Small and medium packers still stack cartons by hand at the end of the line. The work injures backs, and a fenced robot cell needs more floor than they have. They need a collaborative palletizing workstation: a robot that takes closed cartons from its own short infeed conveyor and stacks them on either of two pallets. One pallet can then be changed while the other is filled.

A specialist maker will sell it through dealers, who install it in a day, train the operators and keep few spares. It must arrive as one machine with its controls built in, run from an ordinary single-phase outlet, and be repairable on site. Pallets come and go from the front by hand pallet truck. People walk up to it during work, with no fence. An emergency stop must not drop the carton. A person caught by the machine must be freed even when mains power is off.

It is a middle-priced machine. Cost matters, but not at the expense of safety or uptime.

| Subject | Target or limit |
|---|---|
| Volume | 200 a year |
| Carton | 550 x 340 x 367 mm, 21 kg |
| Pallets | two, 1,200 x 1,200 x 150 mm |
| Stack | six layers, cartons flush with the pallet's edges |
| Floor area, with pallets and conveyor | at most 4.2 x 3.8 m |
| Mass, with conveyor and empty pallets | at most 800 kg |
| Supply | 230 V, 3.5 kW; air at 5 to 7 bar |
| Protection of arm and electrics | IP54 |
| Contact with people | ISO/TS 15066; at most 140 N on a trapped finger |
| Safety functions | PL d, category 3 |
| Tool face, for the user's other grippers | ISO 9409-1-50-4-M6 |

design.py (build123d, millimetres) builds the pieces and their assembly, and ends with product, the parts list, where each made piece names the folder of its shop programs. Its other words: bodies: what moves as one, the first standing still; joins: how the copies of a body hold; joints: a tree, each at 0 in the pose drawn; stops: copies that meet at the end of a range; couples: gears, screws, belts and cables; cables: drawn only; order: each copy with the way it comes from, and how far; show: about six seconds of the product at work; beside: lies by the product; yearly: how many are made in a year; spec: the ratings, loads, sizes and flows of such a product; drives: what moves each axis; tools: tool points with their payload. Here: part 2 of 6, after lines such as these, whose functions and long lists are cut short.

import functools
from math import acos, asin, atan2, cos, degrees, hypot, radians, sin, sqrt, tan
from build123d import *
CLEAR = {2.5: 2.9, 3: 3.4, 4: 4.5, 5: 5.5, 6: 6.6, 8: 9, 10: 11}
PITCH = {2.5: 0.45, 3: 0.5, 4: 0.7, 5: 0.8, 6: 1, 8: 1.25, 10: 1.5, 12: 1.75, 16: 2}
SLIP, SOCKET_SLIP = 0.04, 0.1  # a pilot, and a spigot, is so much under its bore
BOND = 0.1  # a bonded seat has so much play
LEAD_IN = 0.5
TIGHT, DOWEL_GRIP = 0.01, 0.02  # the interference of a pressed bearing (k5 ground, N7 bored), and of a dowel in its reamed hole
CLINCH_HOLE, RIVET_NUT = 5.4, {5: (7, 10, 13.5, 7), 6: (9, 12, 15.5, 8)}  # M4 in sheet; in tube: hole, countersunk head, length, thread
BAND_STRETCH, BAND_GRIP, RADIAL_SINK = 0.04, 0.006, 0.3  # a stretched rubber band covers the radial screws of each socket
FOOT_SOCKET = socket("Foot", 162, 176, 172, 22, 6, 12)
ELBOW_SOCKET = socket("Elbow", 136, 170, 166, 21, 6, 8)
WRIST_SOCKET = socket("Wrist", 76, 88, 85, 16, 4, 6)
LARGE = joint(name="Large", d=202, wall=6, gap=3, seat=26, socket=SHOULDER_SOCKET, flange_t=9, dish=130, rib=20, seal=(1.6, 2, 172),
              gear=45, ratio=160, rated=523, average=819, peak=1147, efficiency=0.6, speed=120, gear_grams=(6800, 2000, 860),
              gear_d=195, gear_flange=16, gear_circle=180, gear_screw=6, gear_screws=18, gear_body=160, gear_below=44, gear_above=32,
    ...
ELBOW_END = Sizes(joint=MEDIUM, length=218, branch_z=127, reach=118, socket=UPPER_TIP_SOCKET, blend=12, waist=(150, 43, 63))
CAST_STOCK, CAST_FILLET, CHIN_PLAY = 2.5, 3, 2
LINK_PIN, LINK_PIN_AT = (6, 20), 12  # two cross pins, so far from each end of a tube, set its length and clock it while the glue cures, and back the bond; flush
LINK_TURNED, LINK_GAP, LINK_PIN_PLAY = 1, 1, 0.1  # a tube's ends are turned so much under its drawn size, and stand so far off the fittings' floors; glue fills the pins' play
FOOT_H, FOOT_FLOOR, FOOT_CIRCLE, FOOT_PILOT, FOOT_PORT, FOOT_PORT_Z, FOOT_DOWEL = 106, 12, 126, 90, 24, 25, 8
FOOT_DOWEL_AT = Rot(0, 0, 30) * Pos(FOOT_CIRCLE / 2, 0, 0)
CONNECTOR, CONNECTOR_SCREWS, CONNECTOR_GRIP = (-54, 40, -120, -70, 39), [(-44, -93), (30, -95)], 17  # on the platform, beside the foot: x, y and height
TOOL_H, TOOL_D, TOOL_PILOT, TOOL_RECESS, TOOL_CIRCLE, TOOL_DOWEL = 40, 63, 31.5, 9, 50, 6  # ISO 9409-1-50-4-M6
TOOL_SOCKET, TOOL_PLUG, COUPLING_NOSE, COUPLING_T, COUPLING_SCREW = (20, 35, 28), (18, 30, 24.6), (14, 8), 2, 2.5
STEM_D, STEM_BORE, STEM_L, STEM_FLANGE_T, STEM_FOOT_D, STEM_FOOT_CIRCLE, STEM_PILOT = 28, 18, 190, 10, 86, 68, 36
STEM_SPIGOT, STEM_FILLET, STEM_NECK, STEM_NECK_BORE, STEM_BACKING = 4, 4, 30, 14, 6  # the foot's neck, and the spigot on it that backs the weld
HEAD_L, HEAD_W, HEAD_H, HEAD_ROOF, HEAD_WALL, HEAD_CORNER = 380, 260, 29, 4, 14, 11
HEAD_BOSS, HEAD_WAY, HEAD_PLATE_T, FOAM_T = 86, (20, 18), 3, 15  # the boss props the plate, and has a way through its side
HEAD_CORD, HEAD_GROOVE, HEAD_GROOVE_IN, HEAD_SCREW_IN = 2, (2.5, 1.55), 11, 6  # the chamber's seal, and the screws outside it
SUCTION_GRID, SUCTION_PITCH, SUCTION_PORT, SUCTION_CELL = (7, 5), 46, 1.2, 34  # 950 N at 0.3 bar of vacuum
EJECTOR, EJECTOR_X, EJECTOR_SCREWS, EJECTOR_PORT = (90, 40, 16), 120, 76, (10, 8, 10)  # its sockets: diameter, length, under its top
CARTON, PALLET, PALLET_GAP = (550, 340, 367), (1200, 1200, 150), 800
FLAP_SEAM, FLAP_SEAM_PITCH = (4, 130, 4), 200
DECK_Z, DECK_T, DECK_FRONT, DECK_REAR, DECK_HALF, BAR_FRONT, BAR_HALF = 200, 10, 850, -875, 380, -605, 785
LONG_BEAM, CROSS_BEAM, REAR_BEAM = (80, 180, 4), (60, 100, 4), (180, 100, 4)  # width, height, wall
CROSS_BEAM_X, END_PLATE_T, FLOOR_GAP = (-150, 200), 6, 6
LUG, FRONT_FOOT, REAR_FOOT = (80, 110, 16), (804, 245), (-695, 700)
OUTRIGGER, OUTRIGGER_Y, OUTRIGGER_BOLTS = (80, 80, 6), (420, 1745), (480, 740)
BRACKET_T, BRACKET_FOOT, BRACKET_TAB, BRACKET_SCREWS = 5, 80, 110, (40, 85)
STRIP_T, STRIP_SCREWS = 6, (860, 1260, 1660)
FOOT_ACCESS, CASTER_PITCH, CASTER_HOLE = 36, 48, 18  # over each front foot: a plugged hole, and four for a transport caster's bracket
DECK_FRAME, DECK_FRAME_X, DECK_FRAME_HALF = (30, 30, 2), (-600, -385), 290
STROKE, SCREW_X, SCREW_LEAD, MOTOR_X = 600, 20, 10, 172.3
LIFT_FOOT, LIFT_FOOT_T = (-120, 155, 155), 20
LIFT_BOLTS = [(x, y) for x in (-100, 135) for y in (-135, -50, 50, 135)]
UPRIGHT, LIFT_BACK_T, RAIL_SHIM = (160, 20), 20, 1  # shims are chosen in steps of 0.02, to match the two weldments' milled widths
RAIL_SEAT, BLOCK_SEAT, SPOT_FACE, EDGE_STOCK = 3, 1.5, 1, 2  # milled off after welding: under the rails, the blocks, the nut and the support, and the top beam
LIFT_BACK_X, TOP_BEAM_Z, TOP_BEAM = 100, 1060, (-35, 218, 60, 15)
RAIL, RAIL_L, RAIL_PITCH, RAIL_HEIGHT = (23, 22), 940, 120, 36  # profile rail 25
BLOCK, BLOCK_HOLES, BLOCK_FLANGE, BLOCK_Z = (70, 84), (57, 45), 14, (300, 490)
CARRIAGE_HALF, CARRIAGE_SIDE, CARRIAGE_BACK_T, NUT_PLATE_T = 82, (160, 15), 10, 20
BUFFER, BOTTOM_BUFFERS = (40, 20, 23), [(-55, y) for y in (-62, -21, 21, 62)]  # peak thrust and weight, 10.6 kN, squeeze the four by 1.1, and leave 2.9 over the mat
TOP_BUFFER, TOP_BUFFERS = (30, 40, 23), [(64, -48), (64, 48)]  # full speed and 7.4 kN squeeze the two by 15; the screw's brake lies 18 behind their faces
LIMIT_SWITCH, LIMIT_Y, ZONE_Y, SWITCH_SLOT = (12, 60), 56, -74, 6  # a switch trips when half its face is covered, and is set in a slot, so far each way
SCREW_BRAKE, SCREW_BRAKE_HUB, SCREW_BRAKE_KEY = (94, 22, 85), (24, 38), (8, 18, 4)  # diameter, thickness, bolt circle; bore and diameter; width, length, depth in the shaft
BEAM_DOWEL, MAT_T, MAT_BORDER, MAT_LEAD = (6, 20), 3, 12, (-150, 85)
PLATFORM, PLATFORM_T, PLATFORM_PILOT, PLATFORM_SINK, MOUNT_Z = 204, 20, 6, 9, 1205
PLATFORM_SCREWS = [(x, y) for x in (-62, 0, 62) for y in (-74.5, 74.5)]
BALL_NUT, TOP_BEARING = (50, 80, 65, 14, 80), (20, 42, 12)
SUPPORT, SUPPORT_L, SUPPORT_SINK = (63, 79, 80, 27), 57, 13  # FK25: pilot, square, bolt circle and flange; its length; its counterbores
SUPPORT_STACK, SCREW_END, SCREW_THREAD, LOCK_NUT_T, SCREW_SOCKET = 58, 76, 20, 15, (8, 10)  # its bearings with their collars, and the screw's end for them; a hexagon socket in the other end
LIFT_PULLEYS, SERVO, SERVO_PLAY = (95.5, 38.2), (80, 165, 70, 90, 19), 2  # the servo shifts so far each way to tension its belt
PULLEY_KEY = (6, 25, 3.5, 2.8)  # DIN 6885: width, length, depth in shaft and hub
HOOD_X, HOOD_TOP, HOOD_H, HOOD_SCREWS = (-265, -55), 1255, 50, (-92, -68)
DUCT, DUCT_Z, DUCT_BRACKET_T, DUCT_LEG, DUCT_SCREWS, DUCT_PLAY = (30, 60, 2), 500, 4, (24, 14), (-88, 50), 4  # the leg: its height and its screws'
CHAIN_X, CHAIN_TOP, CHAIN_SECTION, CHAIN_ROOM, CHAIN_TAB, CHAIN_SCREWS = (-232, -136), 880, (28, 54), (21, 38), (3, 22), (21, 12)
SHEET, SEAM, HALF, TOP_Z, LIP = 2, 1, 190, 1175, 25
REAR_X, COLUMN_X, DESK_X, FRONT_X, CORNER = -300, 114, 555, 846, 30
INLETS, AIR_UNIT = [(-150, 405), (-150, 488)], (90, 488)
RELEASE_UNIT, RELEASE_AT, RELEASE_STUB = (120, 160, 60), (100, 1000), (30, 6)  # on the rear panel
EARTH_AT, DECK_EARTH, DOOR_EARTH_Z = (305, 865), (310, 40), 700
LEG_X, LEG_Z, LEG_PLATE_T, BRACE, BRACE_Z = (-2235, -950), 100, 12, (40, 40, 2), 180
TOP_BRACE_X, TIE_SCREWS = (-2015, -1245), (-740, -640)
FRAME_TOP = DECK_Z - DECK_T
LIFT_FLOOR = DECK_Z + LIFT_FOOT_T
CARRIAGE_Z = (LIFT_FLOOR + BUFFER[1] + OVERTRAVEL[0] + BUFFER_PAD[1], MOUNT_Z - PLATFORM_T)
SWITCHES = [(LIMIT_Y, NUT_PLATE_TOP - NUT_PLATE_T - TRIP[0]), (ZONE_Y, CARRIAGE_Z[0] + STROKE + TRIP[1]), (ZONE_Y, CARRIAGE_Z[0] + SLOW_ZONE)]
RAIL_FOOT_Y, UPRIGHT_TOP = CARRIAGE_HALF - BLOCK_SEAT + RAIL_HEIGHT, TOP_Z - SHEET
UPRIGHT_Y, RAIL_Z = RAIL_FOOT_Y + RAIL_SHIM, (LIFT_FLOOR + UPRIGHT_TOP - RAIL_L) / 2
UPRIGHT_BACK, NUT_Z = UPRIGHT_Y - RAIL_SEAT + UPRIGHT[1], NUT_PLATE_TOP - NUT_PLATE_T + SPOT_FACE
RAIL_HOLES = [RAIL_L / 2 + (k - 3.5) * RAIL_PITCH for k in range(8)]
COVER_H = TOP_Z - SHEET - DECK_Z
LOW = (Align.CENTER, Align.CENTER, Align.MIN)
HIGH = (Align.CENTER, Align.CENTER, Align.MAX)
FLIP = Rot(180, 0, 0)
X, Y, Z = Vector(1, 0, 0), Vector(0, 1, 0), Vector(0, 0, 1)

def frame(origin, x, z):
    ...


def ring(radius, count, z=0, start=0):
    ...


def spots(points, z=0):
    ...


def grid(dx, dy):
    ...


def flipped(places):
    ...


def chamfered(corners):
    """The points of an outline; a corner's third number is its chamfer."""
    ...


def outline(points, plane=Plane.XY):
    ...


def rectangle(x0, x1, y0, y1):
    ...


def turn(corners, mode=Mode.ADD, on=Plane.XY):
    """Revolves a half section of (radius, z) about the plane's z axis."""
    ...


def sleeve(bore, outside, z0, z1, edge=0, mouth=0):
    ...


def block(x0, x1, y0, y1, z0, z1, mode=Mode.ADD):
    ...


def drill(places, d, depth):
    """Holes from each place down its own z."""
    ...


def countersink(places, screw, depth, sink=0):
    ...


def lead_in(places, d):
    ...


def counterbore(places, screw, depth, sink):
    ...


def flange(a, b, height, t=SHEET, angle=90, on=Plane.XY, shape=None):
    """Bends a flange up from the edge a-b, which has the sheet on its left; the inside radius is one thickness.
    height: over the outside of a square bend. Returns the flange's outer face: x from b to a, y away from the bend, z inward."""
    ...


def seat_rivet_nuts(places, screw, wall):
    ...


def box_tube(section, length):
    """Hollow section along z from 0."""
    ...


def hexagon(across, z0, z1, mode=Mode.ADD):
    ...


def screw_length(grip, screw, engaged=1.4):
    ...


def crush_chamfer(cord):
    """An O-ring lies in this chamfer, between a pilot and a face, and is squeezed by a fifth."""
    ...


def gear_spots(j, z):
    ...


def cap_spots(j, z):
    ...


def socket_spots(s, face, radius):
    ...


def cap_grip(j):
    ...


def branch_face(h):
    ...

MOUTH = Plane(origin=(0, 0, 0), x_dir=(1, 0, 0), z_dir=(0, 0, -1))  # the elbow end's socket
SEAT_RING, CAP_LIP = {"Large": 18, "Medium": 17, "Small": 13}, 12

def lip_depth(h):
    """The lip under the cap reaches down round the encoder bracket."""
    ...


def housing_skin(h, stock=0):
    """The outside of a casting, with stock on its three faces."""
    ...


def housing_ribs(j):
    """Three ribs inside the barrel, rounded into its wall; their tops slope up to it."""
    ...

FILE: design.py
@functools.cache
def housing_room(h, prints=10):
    """What the sand core leaves open, run out through the three mouths."""
    j, s = h.joint, h.socket
    room, lip = j.d / 2 - j.wall, j.lip_d / 2 - CAST_STOCK
    top = [(room, h.length - lip_depth(h) - (room - lip)), (lip, h.length - lip_depth(h)), (lip, h.length + prints), (0, h.length + prints)]
    way, ring_end = s.spigot / 2 - 4, j.seat + SEAT_RING[j.name]
    with BuildPart() as barrel:
        if h is ELBOW_END:
            neck = ELBOW_SOCKET.spigot / 2 - 4
            turn([(0, -prints), (neck, -prints), (neck, h.waist[1] + 6), (room, h.waist[2] + 6), *top])
        else:
            recess, pilot = j.gear_d / 2 + 0.5 - CAST_STOCK, j.gear_body / 2 - CAST_STOCK
            mouth = [(0, j.face - prints), (pilot, j.face - prints)] if j.face else [(0, -prints), (recess, -prints), (recess, j.seat - CAST_STOCK), (pilot, j.seat - CAST_STOCK)]
            turn([*mouth, (pilot, ring_end - 3), (room, ring_end + 4), *top])
            corners = barrel.edges().filter_by(GeomType.CIRCLE).filter_by_position(Axis.Z, 0, ring_end + 5)
            fillet([edge for edge in corners if edge.radius > pilot + 1], CAST_FILLET)
            add(housing_ribs(j), mode=Mode.SUBTRACT)
            turn([(0, j.seat), (pilot, j.seat), (pilot, j.bracket_z), (0, j.bracket_z)])
    with BuildPart() as core:
        turn([(0, -h.reach), (way, -h.reach), (way, prints), (0, prints)], on=branch_face(h))
        if h is not ELBOW_END and h.branch_z - way < ring_end:  # the ring under the reducer's flange stays whole
            turn([(0, -prints), (j.d / 2, -prints), (j.d / 2, ring_end + 2), (0, ring_end + 2)], Mode.SUBTRACT)
        add(barrel.part)
    return core.part


def cut_socket(s, face):
    """Bore with its lead-in, the step for the band, and the radial screws' countersinks."""
    bore = s.spigot / 2
    turn([(0, -s.depth), (bore, -s.depth), (bore, -LEAD_IN), (bore + LEAD_IN, 0), (0, 0)], Mode.SUBTRACT, face)
    turn(sleeve(s.step, s.outer + 2, -s.band, 0), Mode.SUBTRACT, face)
    countersink(socket_spots(s, face.location, s.step / 2), s.screw, (s.step - s.spigot) / 2 + 1, RADIAL_SINK)


def pilot_end(j):
    """The reducer's pilot is bored on, past the ribs."""
    return j.stack_end + 6


def cap_hole_depth(j):
    return screw_length(cap_grip(j), j.cap_screw) - cap_grip(j) + 3 * PITCH[j.cap_screw]


def gear_hole_depth(j):
    return screw_length(j.gear_flange, j.gear_screw) - j.gear_flange + 3 * PITCH[j.gear_screw]


@functools.cache
def make_housing(h):
    j = h.joint
    lip, seal = j.lip_d / 2, crush_chamfer(j.cord)
    with BuildPart() as housing:
        add(housing_skin(h))
        add(housing_room(h), mode=Mode.SUBTRACT)
        if h is ELBOW_END:
            cut_socket(ELBOW_SOCKET, MOUTH)
        else:
            recess, pilot, end = j.gear_d / 2 + 0.5, j.gear_body / 2 + SLIP / 2, pilot_end(j)
            turn([(0, 0), (recess, 0), (recess, j.seat), (pilot + LEAD_IN, j.seat), (pilot, j.seat + LEAD_IN), (pilot, end), (0, end)], Mode.SUBTRACT)
            drill(flipped(gear_spots(j, j.seat)), j.gear_screw, gear_hole_depth(j))
            if h.branch_z < h.socket.outer / 2:  # the branch hangs below the output face, clear of the foot
                drill([Pos(0, 0, 0)], j.d + 2 * CHIN_PLAY, 20)
        turn([(0, h.length - lip_depth(h) - 4), (lip, h.length - lip_depth(h) - 4), (lip, h.length - seal), (lip + seal, h.length), (0, h.length)], Mode.SUBTRACT)
        drill(cap_spots(j, h.length), j.cap_screw, cap_hole_depth(j))
        cut_socket(h.socket, branch_face(h))
    return housing.part


# ================================================================ links, foot and tool flange
def fitting_section(f):
    s, seat = f.socket, (f.tube[0] - LINK_TURNED) / 2 + BOND
    bore, spigot = min(s.spigot / 2 - 1.6 * s.screw, seat - 3), (s.spigot - SOCKET_SLIP) / 2
    return [(bore, -s.depth + 0.5, LEAD_IN), (spigot, -s.depth + 0.5, 1), (spigot, 0), (f.d / 2, 0, LEAD_IN), (f.d / 2, f.length - f.cone[1]), (f.cone[0] / 2, f.length),
            (seat, f.length, LEAD_IN), (seat, f.length - f.seat), (bore, f.length - f.seat)]


def link_pin_spots(radius, z):
    return [place * Rot(0, 90, 0) for place in ring(radius, 2, z)]


@functools.cache
def make_link_fitting(f):
    s = f.socket
    with BuildPart() as fitting:
        turn(fitting_section(f))
        drill(socket_spots(s, Pos(0, 0, 0), s.spigot / 2), s.screw, s.spigot / 2 - fitting_section(f)[0][0] + 1)
        drill(link_pin_spots(f.d / 2, f.length - f.seat + LINK_GAP + LINK_PIN_AT), LINK_PIN[0] - DOWEL_GRIP, f.d / 2)
    return fitting.part


def link_tube_section(root, tip, length):
    """The turned ends run out clear of the fittings' mouths."""
    (d, wall), seat = root.tube, (root.tube[0] - LINK_TURNED) / 2
    return [(d / 2 - wall, 0), (seat, 0, LEAD_IN), (seat, root.seat - LINK_GAP), (d / 2, root.seat + LINK_GAP), (d / 2, length - tip.seat - LINK_GAP),
            (seat, length - tip.seat + LINK_GAP), (seat, length, LEAD_IN), (d / 2 - wall, length)]


@functools.cache
def make_link_tube(root, tip, length):
    radius = (root.tube[0] - LINK_TURNED) / 2
    with BuildPart() as part:
        turn(link_tube_section(root, tip, length))
        for z in (LINK_PIN_AT, length - LINK_PIN_AT):
            drill(link_pin_spots(radius, z), LINK_PIN[0] + LINK_PIN_PLAY, radius)
    return part.part


def socket_section(s, z):
    """The top of a turned piece that ends in a socket, from its outside over to its floor."""
    return [(s.outer / 2, z - s.band), (s.step / 2, z - s.band), (s.step / 2, z), (s.spigot / 2, z, LEAD_IN), (s.spigot / 2, z - s.depth)]


def foot_section():
    s, pilot = FOOT_SOCKET, (FOOT_PILOT - SOCKET_SLIP) / 2
    return [(30, -4), (pilot, -4, 1), (pilot, 0), (s.outer / 2, 0, 1), *socket_section(s, FOOT_H),
            (s.spigot / 2 - 4, FOOT_H - s.depth), (s.spigot / 2 - 4, FOOT_FLOOR), (30, FOOT_FLOOR)]


def foot_spots(z):
    return ring(FOOT_CIRCLE / 2, 6, z)


@functools.cache
def make_foot():
    s = FOOT_SOCKET
    with BuildPart() as foot:
        turn(foot_section())
        countersink(socket_spots(s, Pos(0, 0, FOOT_H), s.step / 2), s.screw, (s.step - s.spigot) / 2 + 1, RADIAL_SINK)
        drill(foot_spots(FOOT_FLOOR), CLEAR[10], FOOT_FLOOR)
        drill([FOOT_DOWEL_AT * Pos(0, 0, FOOT_FLOOR)], FOOT_DOWEL + 0.02, FOOT_FLOOR)
        drill([Pos(0, -s.outer / 2, FOOT_PORT_Z) * Rot(90, 0, 0)], FOOT_PORT, 14)  # for the connector's neck
    return foot.part


CONNECTOR_NECK = FOOT_SOCKET.spigot / 2 - 4


@functools.cache
def make_base_connector():
    """The drag chain's leads and hose plug into its rear, under the hood; the arm's plug into its neck, which is sealed in the foot. The pendant's socket is capped."""
    x0, x1, y0, y1, height = CONNECTOR
    with BuildPart() as part:
        block(x0, x1, y0, y1, 0, height)
        chamfer(part.edges().filter_by(Axis.X).group_by(Axis.Y)[0], 3)
        drill([Pos(0, 0, height)], FOOT_SOCKET.outer + 0.4, height)
        turn([(0, CONNECTOR_NECK), (FOOT_PORT / 2 - 0.05, CONNECTOR_NECK, 1), (FOOT_PORT / 2 - 0.05, -y0 - 5), (0, -y0 - 5)], on=Plane.XZ.shift_origin((0, 0, FOOT_PORT_Z)))
        turn([(0, 0), (12, 0), (12, 6), (15, 6), (15, 22, 2), (0, 22)], on=Plane(origin=(x1, y0 + 17, height / 2), z_dir=X))
        counterbore(spots(CONNECTOR_SCREWS, height), 4, height, height - CONNECTOR_GRIP)
    return part.part


TOOL_FLOOR = TOOL_H - WRIST_SOCKET.depth


def tool_section():
    s = WRIST_SOCKET
    return [(TOOL_SOCKET[0] / 2, TOOL_RECESS), (TOOL_PILOT / 2, TOOL_RECESS), (TOOL_PILOT / 2, 0, LEAD_IN), (TOOL_D / 2, 0, LEAD_IN), (TOOL_D / 2, 11), (37, 11, 1.5), (37, 19), (s.outer / 2, 19, 2),
            *socket_section(s, TOOL_H), (TOOL_SOCKET[0] / 2, TOOL_FLOOR, LEAD_IN)]


def tool_spots(z):
    return ring(TOOL_CIRCLE / 2, 4, z, 45)


def coupling_spots(half, z):
    return ring(half[2] / 2, 2, z, 90)


@functools.cache
def make_tool_flange():
    s = WRIST_SOCKET
    with BuildPart() as tool:
        turn(tool_section())
        countersink(socket_spots(s, Pos(0, 0, TOOL_H), s.step / 2), s.screw, (s.step - s.spigot) / 2 + 1, RADIAL_SINK)
        drill(flipped(tool_spots(0)), 6, 14)
        drill([Pos(TOOL_CIRCLE / 2, 0, 0) * FLIP], TOOL_DOWEL - DOWEL_GRIP, 8)
        drill(coupling_spots(TOOL_SOCKET, TOOL_FLOOR), COUPLING_SCREW, 7)
    return tool.part


SOCKET_BACK, PLUG_BACK = TOOL_FLOOR - 4, -8  # where hose and lead are plugged in


@functools.cache
def make_tool_socket():
    """It shuts off the air when the gripper is away. The hose turns in a swivel on its back, and the lead's cores twist loose beside it."""
    body, rim, nose, top = (TOOL_SOCKET[0] - SOCKET_SLIP) / 2, TOOL_SOCKET[1] / 2, (COUPLING_NOSE[0] + SOCKET_SLIP) / 2, TOOL_FLOOR + COUPLING_T
    with BuildPart() as part:
        turn([(0, TOOL_RECESS + COUPLING_NOSE[1]), (nose, TOOL_RECESS + COUPLING_NOSE[1]), (nose, TOOL_RECESS, 1), (body, TOOL_RECESS, LEAD_IN), (body, TOOL_FLOOR),
              (rim, TOOL_FLOOR), (rim, top), (body - 2, top), (body - 2, SOCKET_BACK), (0, SOCKET_BACK)])
        drill(coupling_spots(TOOL_SOCKET, top), CLEAR[COUPLING_SCREW], COUPLING_T)
    return part.part


@functools.cache
def make_tool_plug():
    body, rim, nose, top = (TOOL_PLUG[0] - SOCKET_SLIP) / 2, TOOL_PLUG[1] / 2, COUPLING_NOSE[0] / 2, TOOL_RECESS + COUPLING_NOSE[1] - 0.2
    with BuildPart() as part:
        turn([(0, PLUG_BACK), (body, PLUG_BACK, LEAD_IN), (body, STEM_SPIGOT), (rim, STEM_SPIGOT), (rim, STEM_SPIGOT + COUPLING_T), (nose, STEM_SPIGOT + COUPLING_T), (nose, top, 1), (0, top)])
        drill(coupling_spots(TOOL_PLUG, STEM_SPIGOT + COUPLING_T), CLEAR[COUPLING_SCREW], COUPLING_T)
    return part.part


# ================================================================ gripper
# The loaded swing bends the stem through a range of 82 N m at its top. So flange and shank are one piece: 46 MPa, 76 in the fillet, against a fatigue limit of 118.
# The one weld lies low, where the range is 49 N m: a full butt weld on a backing spigot (category 71), with 27 MPa against 52. It is dressed flush, and drawn so.
STEM_SHANK = STEM_L - STEM_FLANGE_T - STEM_NECK


def round_root(part, z):
    fillet([edge for edge in part.edges().filter_by(GeomType.CIRCLE) if abs(edge.radius - STEM_D / 2) < 0.01 and abs(edge.center().Z - z) < 0.01], STEM_FILLET)


def stem_head_section():
    top = STEM_FLANGE_T + STEM_SPIGOT
    return [(STEM_BORE / 2, -STEM_SHANK, LEAD_IN), (STEM_D / 2, -STEM_SHANK), (STEM_D / 2, 0), (TOOL_D / 2 + 2, 0, LEAD_IN), (TOOL_D / 2 + 2, STEM_FLANGE_T, LEAD_IN),
            (TOOL_PILOT / 2 - SLIP / 2, STEM_FLANGE_T), (TOOL_PILOT / 2 - SLIP / 2, top, LEAD_IN), (STEM_BORE / 2, top, LEAD_IN)]


@functools.cache
def make_stem_head():
    with BuildPart() as part:
        turn(stem_head_section())
        round_root(part, 0)
        countersink(flipped(tool_spots(0)), 6, STEM_FLANGE_T)
        drill([Pos(TOOL_CIRCLE / 2, 0, STEM_FLANGE_T)], TOOL_DOWEL + 0.02, STEM_FLANGE_T)
        drill(coupling_spots(TOOL_PLUG, STEM_FLANGE_T + STEM_SPIGOT), COUPLING_SCREW, 7)
    return part.part


def stem_foot_section():
    bore, backing = STEM_NECK_BORE / 2, (STEM_BORE - SOCKET_SLIP) / 2
    return [(bore, -5, LEAD_IN), (STEM_PILOT / 2 - SLIP / 2, -5, LEAD_IN), (STEM_PILOT / 2 - SLIP / 2, 0), (STEM_FOOT_D / 2, 0, LEAD_IN), (STEM_FOOT_D / 2, STEM_FLANGE_T, 1),
            (STEM_D / 2, STEM_FLANGE_T), (STEM_D / 2, STEM_NECK), (backing, STEM_NECK), (backing, STEM_NECK + STEM_BACKING, LEAD_IN), (bore, STEM_NECK + STEM_BACKING, LEAD_IN)]


def stem_spots(z):
    return ring(STEM_FOOT_CIRCLE / 2, 4, z, 45)


@functools.cache
def make_stem_foot():
    with BuildPart() as part:
        turn(stem_foot_section())
        round_root(part, STEM_FLANGE_T)
        countersink(stem_spots(STEM_FLANGE_T), 6, STEM_FLANGE_T)
    return part.part


HEAD_SCREWS = [(x * (HEAD_L / 2 - HEAD_SCREW_IN), y * (HEAD_W / 2 - HEAD_SCREW_IN)) for x, y in
               [(x, y) for x in (-0.9, -0.3, 0.3, 0.9) for y in (-1, 1)] + [(x, y) for x in (-1, 1) for y in (-0.4, 0.4)]]
HEAD_SEAL = (HEAD_L - 2 * HEAD_GROOVE_IN, HEAD_W - 2 * HEAD_GROOVE_IN, HEAD_CORNER + HEAD_WALL - HEAD_GROOVE_IN)  # the groove's middle line
SUCTION_SPOTS = [((i - (SUCTION_GRID[0] - 1) / 2) * SUCTION_PITCH, (k - (SUCTION_GRID[1] - 1) / 2) * SUCTION_PITCH) for i in range(SUCTION_GRID[0]) for k in range(SUCTION_GRID[1])]
STEM_WAYS = ((-2.8, 6, 0), (3.8, 3, 12))  # the hose and the lead: place in the stem, diameter, place on the ejector
EJECTOR_SPOTS = [(EJECTOR_X + d * EJECTOR_SCREWS / 2, 0) for d in (-1, 1)]


@functools.cache
def make_head_body():
    """The vacuum chamber, open downward."""
    with BuildPart() as body:
        with BuildSketch():
            RectangleRounded(HEAD_L, HEAD_W, 3)
        extrude(amount=HEAD_H)
        with BuildSketch():
            RectangleRounded(HEAD_L - 2 * HEAD_WALL, HEAD_W - 2 * HEAD_WALL, HEAD_CORNER)
        extrude(amount=HEAD_H - HEAD_ROOF, mode=Mode.SUBTRACT)
        with BuildSketch():
            RectangleRounded(*(v + HEAD_GROOVE[0] for v in HEAD_SEAL[:2]), HEAD_SEAL[2] + HEAD_GROOVE[0] / 2)
            RectangleRounded(*(v - HEAD_GROOVE[0] for v in HEAD_SEAL[:2]), HEAD_SEAL[2] - HEAD_GROOVE[0] / 2, mode=Mode.SUBTRACT)
        extrude(amount=HEAD_GROOVE[1], mode=Mode.SUBTRACT)
        Cylinder(HEAD_BOSS / 2, HEAD_H, align=LOW)
        block(0, HEAD_BOSS, -HEAD_WAY[0] / 2, HEAD_WAY[0] / 2, 0, HEAD_WAY[1], Mode.SUBTRACT)
        seat = crush_chamfer(HEAD_CORD)
        turn([(0, 0), (STEM_PILOT / 2, 0), (STEM_PILOT / 2, HEAD_H - seat), (STEM_PILOT / 2 + seat, HEAD_H), (0, HEAD_H)], Mode.SUBTRACT)
        drill(stem_spots(HEAD_H), 6, 14)
        countersink(spots(EJECTOR_SPOTS, HEAD_H), 4, HEAD_ROOF)
        drill([Pos(EJECTOR_X, 0, HEAD_H)], 8.5, HEAD_ROOF)  # the ejector's exhaust
        drill(flipped(spots(HEAD_SCREWS)), 3, 10)
    return body.part


@functools.cache
def make_head_seal():
    with BuildPart() as seal:
        with BuildSketch() as middle:
            RectangleRounded(*HEAD_SEAL)
        with BuildSketch(Plane.YZ) as cord:
            with Locations((HEAD_SEAL[1] / 2, 0)):
                Circle(HEAD_CORD / 2)
        sweep(cord.sketch, middle.sketch.wire())
    return seal.part


@functools.cache
def make_head_plate():
    with BuildPart() as plate:
        with BuildSketch():
            RectangleRounded(HEAD_L, HEAD_W, 3)
        extrude(amount=HEAD_PLATE_T)
        drill(spots(SUCTION_SPOTS, HEAD_PLATE_T), SUCTION_PORT, HEAD_PLATE_T)  # throttles: an open cell loses little air
        countersink(flipped(spots(HEAD_SCREWS)), 3, HEAD_PLATE_T)
    return plate.part


@functools.cache
def make_head_foam():
    with BuildPart() as foam:
        with BuildSketch():
            RectangleRounded(HEAD_L, HEAD_W, 3)
        extrude(amount=FOAM_T)
        drill(spots(SUCTION_SPOTS, FOAM_T), SUCTION_CELL, FOAM_T)
        drill(spots(HEAD_SCREWS, FOAM_T), 7.5, FOAM_T)  # the plate's screws come out through these
    return foam.part


@functools.cache
def make_ejector():
    with BuildPart() as ejector:
        Box(*EJECTOR, align=HIGH)
        drill(spots([(x - EJECTOR_X, y) for x, y in EJECTOR_SPOTS]), 4, 10)
        drill([Pos(0, 0, 0)], 8, EJECTOR[2])  # from its suction port to its exhaust
        with Locations(*[frame((-EJECTOR[0] / 2, y, -EJECTOR_PORT[2]), Y, -X) for _, _, y in STEM_WAYS]):  # push-in port and M8 socket
            Cylinder(EJECTOR_PORT[0] / 2, EJECTOR_PORT[1], align=LOW)
    return ejector.part


@functools.cache
def make_stem_seal():
    with BuildPart() as seal:
        Cylinder(STEM_NECK_BORE / 2 + 0.6, 6, align=LOW)
        for x, d, _ in STEM_WAYS:
            drill([Pos(x, 0, 6)], d, 6)
    return seal.part


@functools.cache
def make_carton():
    with BuildPart() as carton:
        Box(*CARTON, align=LOW)
        with Locations((0, 0, 4)):
            Box(*(v - 8 for v in CARTON), align=LOW, mode=Mode.SUBTRACT)
        with Locations(*spots(grid(CARTON[0], FLAP_SEAM_PITCH), CARTON[2] - 6)):  # the seams under the top flaps, each side of the tape
            Box(*FLAP_SEAM, align=HIGH, mode=Mode.SUBTRACT)
    return carton.part


@functools.cache
def make_pallet():
    """A hollow flat deck on three runners, each with two fork windows."""
    length, width, height = PALLET
    forms = []
    for wall in (0, 3):
        with BuildPart() as form:
            with BuildSketch(Plane.XY.offset(wall)):
                RectangleRounded(length - 2 * wall, width - 2 * wall, 12 - wall)
            extrude(amount=height - 2 * wall)
            with Locations((0, -245, 0), (0, 245, 0)):
                Box(length, 322 + 2 * wall, 110 + wall, align=LOW, mode=Mode.SUBTRACT)
            with Locations((-305, 0, 38 - wall), (305, 0, 38 - wall)):
                Box(250 + 2 * wall, width, 72 + 2 * wall, align=LOW, mode=Mode.SUBTRACT)
        forms.append(form.part)
    with BuildPart() as pallet:
        add(forms[0])
        add(forms[1], mode=Mode.SUBTRACT)
    return pallet.part
# ================================================================ base
REAR_BEAM_X, LONG_BEAM_Y = BAR_FRONT - REAR_BEAM[0] / 2, DECK_HALF - LONG_BEAM[0] / 2
LONG_BEAM_L, REAR_BEAM_HALF = DECK_FRONT - END_PLATE_T - BAR_FRONT, BAR_HALF - END_PLATE_T
OUTRIGGER_X = BAR_FRONT - REAR_BEAM[0] - OUTRIGGER[0] / 2
SIDES = (-1, 1)
LIP_HOLE = LIP - 9  # from a cover's outside to the screws in its lips
REAR_COVER, COLUMN_COVER = (REAR_X + SHEET + SEAM, -COLUMN_X - SEAM), (-COLUMN_X, COLUMN_X)
COVER_PINS = [(x, s * (HALF - LIP_HOLE)) for a, b in (REAR_COVER, COLUMN_COVER) for x in (a + 40, b - 40) for s in SIDES]
PANEL_SCREWS, UPRIGHT_X = [(REAR_X + LIP_HOLE, s * 110) for s in SIDES], LIFT_BACK_X - UPRIGHT[0] / 2
ROOF_SCREWS = COVER_PINS + PANEL_SCREWS + [(UPRIGHT_X, s * (UPRIGHT_BACK - UPRIGHT[1] / 2)) for s in SIDES]
CABINET_SCREWS = [(x, s * (HALF - LIP_HOLE)) for s, along in ((-1, (300, 730)), (1, (250, 795))) for x in along]
DECK_PORTS, DECK_PORT_D = [(-200, s * 120) for s in SIDES], 32
DECK_WAYS = (((0, 0, 4),), ((0, -7, 4), (0, 0, 4), (0, 7, 6)))  # the cables in each port
FRONT_FEET = [(FRONT_FOOT[0], s * FRONT_FOOT[1]) for s in SIDES]
DECK_FRAME_HOLES = (-200, 200)
DECK_FRAME_SCREWS = [(x, y) for x in (DECK_FRAME_X[0] + 15, DECK_FRAME_X[1] - 15) for y in DECK_FRAME_HOLES]


@functools.cache
def make_deck():
    half = [(DECK_FRONT, DECK_HALF), (BAR_FRONT, DECK_HALF), (BAR_FRONT, BAR_HALF), (DECK_REAR, BAR_HALF)]
    with BuildPart() as deck:
        extrude(outline(half + [(x, -y) for x, y in half[::-1]]), DECK_T)
        fillet(deck.edges().filter_by(Axis.Z), 5)
        drill(spots(LIFT_BOLTS, DECK_T), 10, DECK_T)
        drill(spots(COVER_PINS, DECK_T), 6.1, DECK_T)
        drill(spots(BOTTOM_BUFFERS, DECK_T), 12.5, DECK_T)  # under the buffers' studs
        drill(spots([DECK_EARTH], DECK_T), 4, DECK_T)
        drill(spots(PANEL_SCREWS + CABINET_SCREWS + DECK_FRAME_SCREWS + [(x, 0) for x in TIE_SCREWS], DECK_T), 6, DECK_T)
        drill(spots([(SCREW_X, 0)], DECK_T), 70, DECK_T)  # under the ball screw's lock nut
        drill(spots(FRONT_FEET, DECK_T), FOOT_ACCESS, DECK_T)  # a socket wrench reaches the front feet and their lock nuts
        drill(spots([(x + dx, y + dy) for x, y in FRONT_FEET for dx, dy in grid(CASTER_PITCH, CASTER_PITCH)], DECK_T), CASTER_HOLE, DECK_T)
        drill(spots(DECK_PORTS, DECK_T), DECK_PORT_D, DECK_T)  # sensor and conveyor leads
        countersink(spots([(OUTRIGGER_X, s * y) for y in OUTRIGGER_BOLTS for s in SIDES], DECK_T), 10, DECK_T)
    return deck.part


@functools.cache
def make_tube(section, length):
    with BuildPart() as tube:
        box_tube(section, length)
    return tube.part


@functools.cache
def make_rear_beam():
    with BuildPart() as beam:
        box_tube(REAR_BEAM, 2 * REAR_BEAM_HALF)
        drill([Pos(0, -REAR_BEAM[1] / 2, REAR_BEAM_HALF + s * REAR_FOOT[1]) * Rot(90, 0, 0) for s in SIDES], 22, REAR_BEAM[2])
    return beam.part


@functools.cache
def make_plate(length, width, t, thread=0):
    """End plates, and lugs with a thread for a levelling foot."""
    with BuildPart() as plate:
        Box(length, width, t, align=LOW)
        if thread:
            drill([Pos(0, 0, t)], thread, t)
    return plate.part


@functools.cache
def make_levelling_foot(thread, base, base_h, height):
    with BuildPart() as foot:
        turn([(0, 0), (base / 2, 0), (base / 2, base_h, 3), (thread * 0.8, base_h), (thread * 0.8, base_h + 8), (thread / 2, base_h + 8), (thread / 2, height), (0, height)])
    return foot.part


OUTRIGGER_L, SENSOR_PORT, SENSOR_PORT_D = OUTRIGGER_Y[1] - OUTRIGGER_Y[0], 20, 9


@functools.cache
def make_outrigger():
    """Along z from its inner end; +y is up. The strip's holes are on both sides, so that it serves left and right."""
    half, wall = OUTRIGGER[0] / 2, OUTRIGGER[2]
    with BuildPart() as beam:
        box_tube(OUTRIGGER, OUTRIGGER_L)
        drill([Pos(0, half, y - OUTRIGGER_Y[0]) * Rot(-90, 0, 0) for y in OUTRIGGER_BOLTS], CLEAR[10], wall)
        drill([Pos(0, -half, y - OUTRIGGER_Y[0]) * Rot(90, 0, 0) for y in OUTRIGGER_BOLTS], 25, wall)  # a socket wrench reaches the nuts
        drill([Pos(0, half, OUTRIGGER_L - y) * Rot(-90, 0, 0) for y in BRACKET_SCREWS], 6, wall)
        drill([Pos(s * half, 0, y - OUTRIGGER_Y[0]) * Rot(0, 90 * s, 0) for y in STRIP_SCREWS for s in SIDES], 5, wall)
        drill([Pos(0, -half, OUTRIGGER_L - SENSOR_PORT) * Rot(90, 0, 0)], SENSOR_PORT_D, wall)  # the sensor's lead
    return beam.part


BRACKET_H, SENSOR_Z, SENSOR_HOLES = FRAME_TOP + BRACKET_T, 42, ((0, -18), (0, 18))
SENSOR, SENSOR_NOSE = (70, 54, 55), 28


@functools.cache
def make_floor_bracket():
    """The web lies along y from the floor; the tab bends over the outrigger, the foot the other way."""
    t, half = BRACKET_T, OUTRIGGER[0] / 2
    with BuildPart() as bracket:
        extrude(outline(rectangle(-half, half, 2 * t, BRACKET_H - 2 * t)), t)
        tab = flange((half, BRACKET_H - 2 * t), (-half, BRACKET_H - 2 * t), BRACKET_TAB, t)
        back = Plane(origin=(0, 0, t), x_dir=(-1, 0, 0), z_dir=(0, 0, -1))
        foot = flange((-half, 2 * t), (half, 2 * t), BRACKET_FOOT, t, on=back)
        drill([tab.location * Pos(half, y, t) for y in BRACKET_SCREWS], CLEAR[6], t)
        drill([foot.location * Pos(half, 45, t)], 13, t)  # for a floor anchor
        drill(spots([(x, SENSOR_Z + y) for x, y in SENSOR_HOLES], t), 4, t)
    return bracket.part


@functools.cache
def make_pallet_sensor():
    """Its lens looks forward and inward at 45 degrees, and meets the pallet's outer runner 285 away, 95 in from the corner."""
    half, height, depth = SENSOR[0] / 2, SENSOR[1], SENSOR[2]
    with BuildPart() as sensor:
        extrude(outline(chamfered([(-half, 0), (half, 0), (half, depth, SENSOR_NOSE), (-half, depth)]), Plane.XZ), height / 2, both=True)
        turn([(0, 0), (12, 0), (12, 5, 1), (0, 5)], on=Plane(origin=(half - SENSOR_NOSE / 2, 0, depth - SENSOR_NOSE / 2), z_dir=X + Z))
        drill(spots(SENSOR_HOLES, depth), CLEAR[4], depth)
    return sensor.part


STRIP_Y = (BAR_HALF + 4, OUTRIGGER_Y[1])


@functools.cache
def make_stop_strip():
    """It stops the fork tips of a pallet truck that is pushed right through; the pallet itself stops on the rear beam."""
    with BuildPart() as strip:
        block(STRIP_Y[0], STRIP_Y[1], -OUTRIGGER[1] / 2, OUTRIGGER[1] / 2, 0, STRIP_T)
        countersink(spots([(y, 0) for y in STRIP_SCREWS], STRIP_T), 5, STRIP_T)
    return strip.part


@functools.cache
def make_unit(width, height, depth, holes=(), hole=4.5, ears=0):
    """The case of a bought unit on z = 0: holes go through it, or through ears that stand out along y."""
    with BuildPart() as unit:
        Box(width, height, depth, align=LOW)
        chamfer(unit.faces().sort_by(Axis.Z)[-1].edges(), 1.5)
        if ears:
            Box(width, height + 2 * ears, 2, align=LOW)
        if holes:
            drill(spots(holes, depth), hole, depth)
    return unit.part


FRAME_BAR_HALF, TIE_X = DECK_FRAME_HALF - DECK_FRAME[0], (LEG_X[0] - 30, DECK_FRAME_X[0] - 1)


@functools.cache
def make_frame_bar(ends, screws):
    """A square tube that is screwed down on the deck; +y is up."""
    size = DECK_FRAME[0]
    with BuildPart() as bar:
        box_tube(DECK_FRAME, ends[1] - ends[0])
        places = [Pos(0, size / 2, at - ends[0]) * Rot(-90, 0, 0) for at in screws]
        drill(places, CLEAR[6], size)
        drill(places, 12.5, DECK_FRAME[2])  # the screws' heads lie inside
    return bar.part


# ================================================================ lift
SUPPORT_SPOTS = [Pos(SCREW_X, 0, 0) * p for p in ring(SUPPORT[2] / 2, 4, 0, 45)]
NUT_SPOTS = [Pos(SCREW_X, 0, 0) * p for p in ring(BALL_NUT[2] / 2, 6, 0, 30)]
SERVO_SPOTS = [Pos(MOTOR_X, 0, 0) * p for p in ring(SERVO[3] / 2, 4, 0, 45)]
TOP_BEAM_SCREWS = [(LIFT_BACK_X + LIFT_BACK_T / 2, y) for y in (-38, 0, 38)]
BEAM_DOWELS = [(LIFT_BACK_X + LIFT_BACK_T / 2, y) for y in (-19, 19)]
SCREW_BRAKE_SPOTS = ring(SCREW_BRAKE[2] / 2, 3, 0, 60)
SUPPORT_SEAT, NUT_SEAT, BLOCK_SEAT_END = SUPPORT[1] + 7, BALL_NUT[1] + 2, BLOCK_Z[1] + BLOCK[1] / 2 + 8
# screws in these holes hold the carriage and the frame down while their seats are milled
CLAMP_HOLES = [(x, BLOCK_SEAT_END - CARRIAGE_Z[0] + z) for x in (-55, 55) for z in (20, 220)]
BACK_CLAMP_HOLES = [(x, y) for x in (100, 760) for y in (-90, 90)]

SWITCH_SLOTS = [(z - LIFT_FLOOR, y) for y, z in SWITCHES]
BLOCK_SPOTS = [(x, z + dz) for z in BLOCK_Z for x, dz in grid(*BLOCK_HOLES)]
CARRIAGE_INNER = CARRIAGE_HALF - CARRIAGE_SIDE[1]


@functools.cache
def make_lift_foot():
    t = LIFT_FOOT_T
    with BuildPart() as plate:
        block(LIFT_FOOT[0], LIFT_FOOT[1], -LIFT_FOOT[2], LIFT_FOOT[2], 0, t)
        fillet(plate.edges().filter_by(Axis.Z), 10)
        drill(spots(LIFT_BOLTS, t), CLEAR[10], t)
        drill(spots([(SCREW_X, 0)], t), SUPPORT[0] + 1, t)
        with BuildSketch(Plane.XY.offset(t)):
            with Locations((SCREW_X, 0)):
                RectangleRounded(SUPPORT_SEAT, SUPPORT_SEAT, 8)
        extrude(amount=-SPOT_FACE, mode=Mode.SUBTRACT)
        drill([Pos(0, 0, t) * p for p in SUPPORT_SPOTS], 8, t)
        drill(spots(BOTTOM_BUFFERS, t), 8, t)
    return plate.part


@functools.cache
def make_upright():
    """Flat bar along z from its foot; the rail lies on y = 0 along x = 0, against a shoulder. Both ends are tapped for the top cover, so that it serves left and right."""
    height, middle = UPRIGHT_TOP - LIFT_FLOOR, UPRIGHT[1] / 2 - RAIL_SEAT
    with BuildPart() as bar:
        block(LIFT_BACK_X - UPRIGHT[0], LIFT_BACK_X, -RAIL_SEAT, UPRIGHT[1] - RAIL_SEAT, 0, height)
        block(LIFT_BACK_X - UPRIGHT[0], RAIL[0] / 2, -RAIL_SEAT, 0, 0, height, Mode.SUBTRACT)
        drill([Pos(UPRIGHT_X, middle, 0) * FLIP, Pos(UPRIGHT_X, middle, height)], 4, 10)
        drill([Pos(0, 0, RAIL_Z - LIFT_FLOOR + z) * Rot(90, 0, 0) for z in RAIL_HOLES], CLEAR[6], UPRIGHT[1])
    return bar.part


@functools.cache
def make_rail_shim():
    with BuildPart() as shim:
        block(0, RAIL_L, -RAIL[0] / 2, RAIL[0] / 2, 0, RAIL_SHIM)
        drill(spots([(z, 0) for z in RAIL_HOLES], RAIL_SHIM), CLEAR[6], RAIL_SHIM)
    return shim.part


@functools.cache
def make_lift_back(stock=0):
    """x is up, y across. stock: what the laser leaves on the top edge; it leaves the switches' slots to the mill too."""
    half, height = UPRIGHT_BACK - 8, TOP_BEAM_Z - LIFT_FLOOR + stock
    with BuildPart() as plate:
        block(0, height, -half, half, 0, LIFT_BACK_T)
        drill(spots([(x, 0) for x in (270, 440, 610)], LIFT_BACK_T), 120, LIFT_BACK_T)  # cables and grease gun
        if not stock:
            with BuildSketch():
                with Locations(*SWITCH_SLOTS):
                    SlotCenterToCenter(2 * SWITCH_SLOT, LIMIT_SWITCH[0] + 1)
            extrude(amount=LIFT_BACK_T, mode=Mode.SUBTRACT)
        drill(spots(BACK_CLAMP_HOLES, LIFT_BACK_T), CLEAR[6], LIFT_BACK_T)
        for places, d, depth in ((TOP_BEAM_SCREWS, 10, 21), (BEAM_DOWELS, BEAM_DOWEL[0] - DOWEL_GRIP, BEAM_DOWEL[1] / 2 + 2)):
            drill([Pos(height, y, LIFT_BACK_T / 2) * Rot(0, 90, 0) for _, y in places], d, depth)
    return plate.part


@functools.cache
def make_top_beam():
    x0, x1, half, t = TOP_BEAM
    with BuildPart() as beam:
        block(x0, x1, -half, half, 0, t)
        fillet(beam.edges().filter_by(Axis.Z), 8)
        drill(spots([(SCREW_X, 0)], t), TOP_BEARING[1] - 5, t)
        drill(spots([(SCREW_X, 0)], t), TOP_BEARING[1] - TIGHT, TOP_BEARING[2])
        lead_in(spots([(SCREW_X, 0)], t), TOP_BEARING[1] - TIGHT)
        drill(spots([(MOTOR_X, 0)], t), SERVO[2] + 2 * SERVO_PLAY, t)
        drill([Pos(0, 0, t) * p for p in SERVO_SPOTS], 5 + 2 * SERVO_PLAY, t)
        drill(spots(TOP_BEAM_SCREWS, t), CLEAR[10], t)
        drill(spots(BEAM_DOWELS, t), BEAM_DOWEL[0] + 0.02, t)
        drill([Pos(SCREW_X, 0, t) * p for p in SCREW_BRAKE_SPOTS], CLEAR[4], t)
        drill(spots(TOP_BUFFERS, t), 8, t)
    return beam.part


@functools.cache
def make_carriage_side():
    width, t = CARRIAGE_SIDE
    height = CARRIAGE_Z[1] - CARRIAGE_Z[0]
    with BuildPart() as bar:
        Box(width, t, height, align=LOW)
        block(-width / 2, width / 2, t / 2 - BLOCK_SEAT, t / 2, 0, BLOCK_SEAT_END - CARRIAGE_Z[0], Mode.SUBTRACT)
        drill([Pos(x, t / 2, z - CARRIAGE_Z[0]) * Rot(-90, 0, 0) for x, z in BLOCK_SPOTS], 6, t)
        drill([Pos(x, t / 2, z) * Rot(-90, 0, 0) for x, z in CLAMP_HOLES], CLEAR[6], t)
        drill(spots([(x, 0) for x, _ in PLATFORM_SCREWS[::2]], height), 8, 20)
    return bar.part


@functools.cache
def make_nut_plate(faced=True):
    t = NUT_PLATE_T
    with BuildPart() as plate:
        block(CARRIAGE_BACK_T - CARRIAGE_SIDE[0] / 2, CARRIAGE_SIDE[0] / 2, -CARRIAGE_INNER, CARRIAGE_INNER, 0, t)
        drill(spots([(SCREW_X, 0)], t), BALL_NUT[0] + 0.5, t)
        if faced:
            drill(flipped(spots([(SCREW_X, 0)])), NUT_SEAT, SPOT_FACE)
        drill([Pos(0, 0, t) * p for p in NUT_SPOTS], 8, t)
    return plate.part


def hood_spots(z):
    return [Pos(x, s * PLATFORM / 2, z) * Rot(-90 * s, 0, 0) for s in SIDES for x in HOOD_SCREWS]


@functools.cache
def make_platform():
    t = PLATFORM_T
    with BuildPart() as plate:
        Box(PLATFORM, PLATFORM, t, align=LOW)
        fillet(plate.edges().filter_by(Axis.Z), 3)
        drill([Pos(0, 0, t)], FOOT_PILOT, PLATFORM_PILOT)
        lead_in([Pos(0, 0, t)], FOOT_PILOT)
        drill(foot_spots(t), 10, t)
        drill([FOOT_DOWEL_AT * Pos(0, 0, t)], FOOT_DOWEL - DOWEL_GRIP, 12)
        drill(spots(CONNECTOR_SCREWS, t), 4, 12)
        counterbore(spots(PLATFORM_SCREWS, t), 8, t, PLATFORM_SINK)
        drill(hood_spots(HOOD_SCREW_Z - CARRIAGE_Z[1]), 4, 10)
        drill(spots(DUCT_BRACKET_SCREWS, t), 5, 12)
    return plate.part


HOOD_SCREW_Z, HOOD_TAB = MOUNT_Z - PLATFORM_T / 2, PLATFORM_T - 2
DUCT_BRACKET_SCREWS = [(DUCT_SCREWS[0], s * DUCT_SCREWS[1]) for s in SIDES]
DUCT_BACK, DUCT_FRONT, POST_FACE = CHAIN_X[0] - DUCT[0] / 2, CHAIN_X[0] + DUCT[0] / 2, CHAIN_X[1] + DUCT[0] / 2 + CHAIN_TAB[0]
DUCT_L, POST_L, CHAIN_LOOP = MOUNT_Z + DUCT_LEG[0] - DUCT_Z, CHAIN_TOP + 2 * CHAIN_SCREWS[1] - LIFT_FLOOR, DUCT_Z - 50


def chain_spots(x, z, way=-X):
    """Two screws that come from the rear, or from the front."""
    return [frame((x, s * CHAIN_SCREWS[0], z), Y, way) for s in SIDES]


@functools.cache
def make_chain_post():
    """It holds the drag chain's fixed end."""
    with BuildPart() as tube:
        box_tube(DUCT, POST_L)
        seat_rivet_nuts(chain_spots(-DUCT[0] / 2, POST_L - CHAIN_SCREWS[1]), 5, DUCT[2])
    return tube.part


@functools.cache
def make_cable_duct():
    """It carries the cables through the top cover."""
    with BuildPart() as tube:
        box_tube(DUCT, DUCT_L)
        seat_rivet_nuts(chain_spots(-DUCT[0] / 2, CHAIN_SCREWS[1]) + chain_spots(DUCT[0] / 2, DUCT_L - DUCT_LEG[0] + DUCT_LEG[1], X), 5, DUCT[2])
    return tube.part


DUCT_WAYS = tuple(((k - 1.5) * 8, d) for k, d in enumerate((LARGE.power, LARGE.power, LARGE.bus, 6)))  # place and diameter: plus, minus, bus, air


@functools.cache
def make_duct_seal():
    """Pushed into the duct's top, it grips the cables and keeps them off the edge."""
    with BuildPart() as seal:
        with BuildSketch():
            RectangleRounded(*(v - 2 * DUCT[2] + 2.4 for v in DUCT[:2]), 2.2)
        extrude(amount=-6)
        for y, d in DUCT_WAYS:
            drill([Pos(0, y, 0)], d, 6)
    return seal.part


@functools.cache
def make_duct_bracket():
    """It lies on the platform, round the arm's foot; its leg stands up in front of the duct, so that nothing of it is lower than the platform's top."""
    t, half, start = DUCT_BRACKET_T, DUCT_SCREWS[1] + 12, DUCT_FRONT + 2 * DUCT_BRACKET_T
    with BuildPart() as bracket:
        extrude(outline(rectangle(start, DUCT_SCREWS[0] + 12, -half, half)), t)
        drill([Pos(0, 0, t)], FOOT_SOCKET.outer + 4, t)
        drill(spots(DUCT_BRACKET_SCREWS, t), CLEAR[5], t)
        flange((start, half), (start, -half), DUCT_LEG[0], t)
        drill(chain_spots(DUCT_FRONT + t, DUCT_LEG[1], X), CLEAR[5], t)
    return bracket.part


@functools.cache
def make_chain_end():
    """The drag chain's end link hangs below z = 0; its tab is on the loop's outside, +x, and the cables are tied to it."""
    (high, wide), (tab, tab_l), back = CHAIN_SECTION, CHAIN_TAB, DUCT[0] / 2
    with BuildPart() as link:
        block(-high / 2, back, -wide / 2, wide / 2, -tab_l, -1)
        block(back, back + tab, -wide / 2, wide / 2, -tab_l, tab_l)
        Box(*CHAIN_ROOM, tab_l, align=HIGH, mode=Mode.SUBTRACT)
        drill(chain_spots(back, CHAIN_SCREWS[1]), CLEAR[5], tab)
    return link.part


@functools.cache
def make_hood():
    """Drawn upside down; it hugs the arm's foot and covers the cables between the duct and the foot. Its edges stay 27 over the mat, clear of a finger;
    only two tabs reach down, flat on the platform's sides."""
    x0, x1, half = HOOD_X[0] + 2 * SHEET, HOOD_X[1], PLATFORM / 2 - SHEET
    run, wall, tab = x1 - x0 - 3, HOOD_H - 2 * SHEET, x1 + PLATFORM / 2
    side = [(0, 0), (run, 0), (run, wall), (tab, wall), (tab, wall + HOOD_TAB), (0, wall + HOOD_TAB)]
    with BuildPart() as hood:
        extrude(outline(rectangle(x0, x1, -half, half)), SHEET)
        drill([Pos(0, 0, SHEET)], FOOT_SOCKET.outer + 4, SHEET)
        flange((x0 + 3, -half), (x1, -half), HOOD_H, shape=side)
        flange((x1, half), (x0 + 3, half), HOOD_H, shape=[(run - x, y) for x, y in side])
        flange((x0, half - 3), (x0, 3 - half), HOOD_H)
        drill([p * Pos(0, 0, SHEET) for p in hood_spots(HOOD_TOP - HOOD_SCREW_Z)], CLEAR[4], SHEET)
    return hood.part


@functools.cache
def make_rail():
    """Tapped from below; along z, standing on y = 0."""
    half, high = RAIL[0] / 2, RAIL[1]
    side = [(half, 0), (half, 8), (half - 3, 11), (half - 3, 14), (half, 17), (half, high)]
    with BuildPart() as rail:
        extrude(outline(side + [(-x, y) for x, y in side[::-1]]), RAIL_L)
        drill([Pos(0, 0, z) * Rot(90, 0, 0) for z in RAIL_HOLES], 6, 14)
    return rail.part


@functools.cache
def make_rail_block():
    half, high = RAIL[0] / 2 + 0.1, RAIL[1] + 0.1
    side = [(half, high), (half, 16.9), (half - 3, 13.9), (half - 3, 11.1), (half, 8.1), (half, 5.5), (22.5, 5.5), (22.5, RAIL_HEIGHT - BLOCK_FLANGE),
            (BLOCK[0] / 2, RAIL_HEIGHT - BLOCK_FLANGE), (BLOCK[0] / 2, RAIL_HEIGHT)]
    with BuildPart() as carriage:
        extrude(outline(side + [(-x, y) for x, y in side[::-1]]), BLOCK[1] / 2, both=True)
        drill([Pos(x, RAIL_HEIGHT, z) * Rot(-90, 0, 0) for x, z in grid(*BLOCK_HOLES)], 6.8, BLOCK_FLANGE)
    return carriage.part


SUPPORT_TOP, TOP_BEARING_Z, LIFT_PULLEY_Z = LIFT_FLOOR - SPOT_FACE + SUPPORT[3] + (SUPPORT_STACK - SUPPORT_L) / 2, TOP_BEAM_Z + TOP_BEAM[3] - TOP_BEARING[2], TOP_BEAM_Z + TOP_BEAM[3] + 2
PULLEY_HUB, PULLEY_FACE, KEY_FLAT = 10, 17, 1
KEY_FLOOR, KEY_MIDDLE = SERVO[4] / 2 - PULLEY_KEY[2], 1 + PULLEY_KEY[1] / 2


def key_shape(z, height, mode=Mode.ADD):
    """A round-ended key, or its keyway, on the +x side of a lift pulley's shaft; the pulley stands at z."""
    with BuildSketch(Plane.YZ.offset(KEY_FLOOR)) as sketch:
        with Locations((0, z + KEY_MIDDLE)):
            SlotOverall(PULLEY_KEY[1], PULLEY_KEY[0], rotation=90)
    extrude(sketch.sketch, height, mode=mode)


@functools.cache
def make_key():
    with BuildPart() as key:
        key_shape(0, PULLEY_KEY[0])
    return key.part


SCREW_BRAKE_Z = TOP_BEAM_Z - SCREW_BRAKE[1]


def screw_key_shape(mode=Mode.ADD):
    """The key under the hub of the ball screw's brake, or its keyway."""
    width, length, depth = SCREW_BRAKE_KEY
    with BuildSketch(Plane.YZ.offset(SCREW_BRAKE_HUB[0] / 2 - depth)) as sketch:
        with Locations((0, SCREW_BRAKE_Z + SCREW_BRAKE[1] / 2)):
            SlotOverall(length, width, rotation=90)
    extrude(sketch.sketch, width - 1, mode=mode)


@functools.cache
def make_screw_key():
    with BuildPart() as key:
        screw_key_shape()
    return key.part


@functools.cache
def make_ball_screw():
    end, hub = SUPPORT_TOP - SCREW_END, SCREW_BRAKE_HUB[0] / 2
    with BuildPart() as screw:
        turn([(0, end), (12.5, end), (12.5, SUPPORT_TOP), (16, SUPPORT_TOP), (16, SCREW_BRAKE_Z), (hub, SCREW_BRAKE_Z), (hub, TOP_BEARING_Z), (10 + TIGHT / 2, TOP_BEARING_Z),
              (10 + TIGHT / 2, LIFT_PULLEY_Z), (9.5, LIFT_PULLEY_Z), (9.5, LIFT_PULLEY_Z + 30), (0, LIFT_PULLEY_Z + 30)])
        key_shape(LIFT_PULLEY_Z, PULLEY_KEY[0], Mode.SUBTRACT)
        screw_key_shape(Mode.SUBTRACT)
        hexagon(SCREW_SOCKET[0], LIFT_PULLEY_Z + 30 - SCREW_SOCKET[1], LIFT_PULLEY_Z + 30, Mode.SUBTRACT)  # with the brakes released, 3 N m on a ratchet raise the lift
    return screw.part


@functools.cache
def make_screw_brake():
    """It hangs under the top beam and holds the ball screw itself, so that the lift needs no belt to stay up."""
    with BuildPart() as brake:
        turn(sleeve(SCREW_BRAKE_HUB[1] + 0.6, SCREW_BRAKE[0], SCREW_BRAKE_Z, TOP_BEAM_Z, 0.8))
        drill([Pos(0, 0, TOP_BEAM_Z) * p for p in SCREW_BRAKE_SPOTS], 4, 14)
    return brake.part


@functools.cache
def make_screw_brake_hub():
    (bore, outside), (width, _, depth) = SCREW_BRAKE_HUB, SCREW_BRAKE_KEY
    with BuildPart() as hub:
        turn(sleeve(bore + SLIP, outside, SCREW_BRAKE_Z, TOP_BEAM_Z - 0.5, 0.5, LEAD_IN))
        block(0, bore / 2 - depth + width - 0.8, -width / 2, width / 2, SCREW_BRAKE_Z, TOP_BEAM_Z, Mode.SUBTRACT)
    return hub.part


@functools.cache
def make_ball_nut():
    body, rim, circle, thick, length = BALL_NUT
    with BuildPart() as nut:
        turn([(16.1, -length), (body / 2, -length), (body / 2, -thick), (rim / 2, -thick), (rim / 2, 0), (body / 2, 0), (body / 2, 8, 1), (16.1, 8)])
        drill(ring(circle / 2, 6, 0, 30), CLEAR[8], thick)
    return nut.part


@functools.cache
def make_screw_support():
    body, square, circle, thick = SUPPORT
    with BuildPart() as unit:
        Box(square, square, thick, align=LOW)
        Cylinder(body / 2, SUPPORT_L - thick, align=HIGH)
        drill([Pos(0, 0, thick)], 36.2, SUPPORT_L)
        counterbore(ring(circle / 2, 4, thick, 45), 8, thick, SUPPORT_SINK)
    return unit.part


@functools.cache
def make_buffer(d, height, stud):
    with BuildPart() as buffer:
        turn([(0, -stud), (4, -stud), (4, 0), (d / 2, 0), (d / 2, height, 1), (0, height)])
    return buffer.part


@functools.cache
def make_motor_case(square, length, pilot, circle, thread, shaft):
    with BuildPart() as case:
        Box(square, square, length, align=HIGH)
        chamfer(case.edges().filter_by(Axis.Z), 4)
        Cylinder(pilot / 2, 3, align=LOW)
        drill([Pos(0, 0, 3)], shaft + 0.2, 43)
        drill(ring(circle / 2, 4, 0, 45), thread, 14)
    return case.part


@functools.cache
def make_motor_shaft(shaft, length, keyed=False):
    with BuildPart() as part:
        turn([(0, -39.8), (shaft / 2, -39.8), (shaft / 2, length, 0.5), (0, length)])
        if keyed:
            key_shape(LIFT_PULLEY_Z - TOP_BEAM_Z, PULLEY_KEY[0], Mode.SUBTRACT)
        else:
            block(shaft / 2 - KEY_FLAT, shaft, -shaft, shaft, 8, length, Mode.SUBTRACT)
    return part.part


@functools.cache
def make_pulley(pitch_d, bore, hub, keyed=False):
    """Toothed pulley, drawn to its outside diameter, with two flanges and a set screw in its hub."""
    r, top = pitch_d / 2 - 0.55, PULLEY_HUB + PULLEY_FACE + 1
    with BuildPart() as pulley:
        turn([(bore / 2 + 0.01, 0), (hub / 2, 0), (hub / 2, PULLEY_HUB - 1), (r + 3, PULLEY_HUB - 1), (r + 3, PULLEY_HUB), (r, PULLEY_HUB), (r, top - 1), (r + 3, top - 1), (r + 3, top), (bore / 2 + 0.01, top)])
        drill([Pos(hub / 2, 0, 4.5) * Rot(0, 90, 0)], 4, hub / 2)
        if keyed:
            block(0, bore / 2 + PULLEY_KEY[3], -PULLEY_KEY[0] / 2, PULLEY_KEY[0] / 2, 0, top, Mode.SUBTRACT)
    return pulley.part


@functools.cache
def make_belt(d1, d2, span, thick, width):
    """Round two wheels of these diameters, at x = 0 and x = span."""
    with BuildPart() as belt:
        for grow, mode in ((thick, Mode.ADD), (0, Mode.SUBTRACT)):
            r1, r2 = d1 / 2 + grow, d2 / 2 + grow
            c = (r1 - r2) / span
            s = sqrt(1 - c * c)
            with BuildSketch():
                with BuildLine():
                    ThreePointArc((r1 * c, r1 * s), (-r1, 0), (r1 * c, -r1 * s))
                    Line((r1 * c, -r1 * s), (span + r2 * c, -r2 * s))
                    ThreePointArc((span + r2 * c, -r2 * s), (span + r2, 0), (span + r2 * c, r2 * s))
                    Line((span + r2 * c, r2 * s), (r1 * c, r1 * s))
                make_face()
            extrude(amount=width, mode=mode)
    return belt.part


# ================================================================ pedestal covers and cabinet
BEND = 2 * SHEET  # outside radius
REAR_HALF = HALF - LIP - 3
AIR_SPOTS, AIR_PORTS, AIR_STUB = *([(AIR_UNIT[0] + d * aside, AIR_UNIT[1]) for d in SIDES] for aside in (18, 40)), (14, 6)
RELEASE_SCREWS = grid(RELEASE_UNIT[0] - 20, RELEASE_UNIT[1] - 20)


def cover(half, lip_half, screws):
    """A panel with y up from the deck and a lip at each end: clinch nuts on top, holes for the deck's pins or screws below."""
    extrude(outline(rectangle(-half, half, BEND, COVER_H - BEND)), SHEET)
    flange((-lip_half, BEND), (lip_half, BEND), LIP)
    flange((lip_half, COVER_H - BEND), (-lip_half, COVER_H - BEND), LIP)
    drill([Pos(x, 0, LIP_HOLE) * Rot(90, 0, 0) for x in screws], CLEAR[6], SHEET)
    drill([Pos(x, COVER_H, LIP_HOLE) * Rot(-90, 0, 0) for x in screws], CLINCH_HOLE, SHEET)


@functools.cache
def make_side_cover(span):
    half = (span[1] - span[0]) / 2
    with BuildPart() as panel:
        cover(half, half, (40 - half, half - 40))
    return panel.part
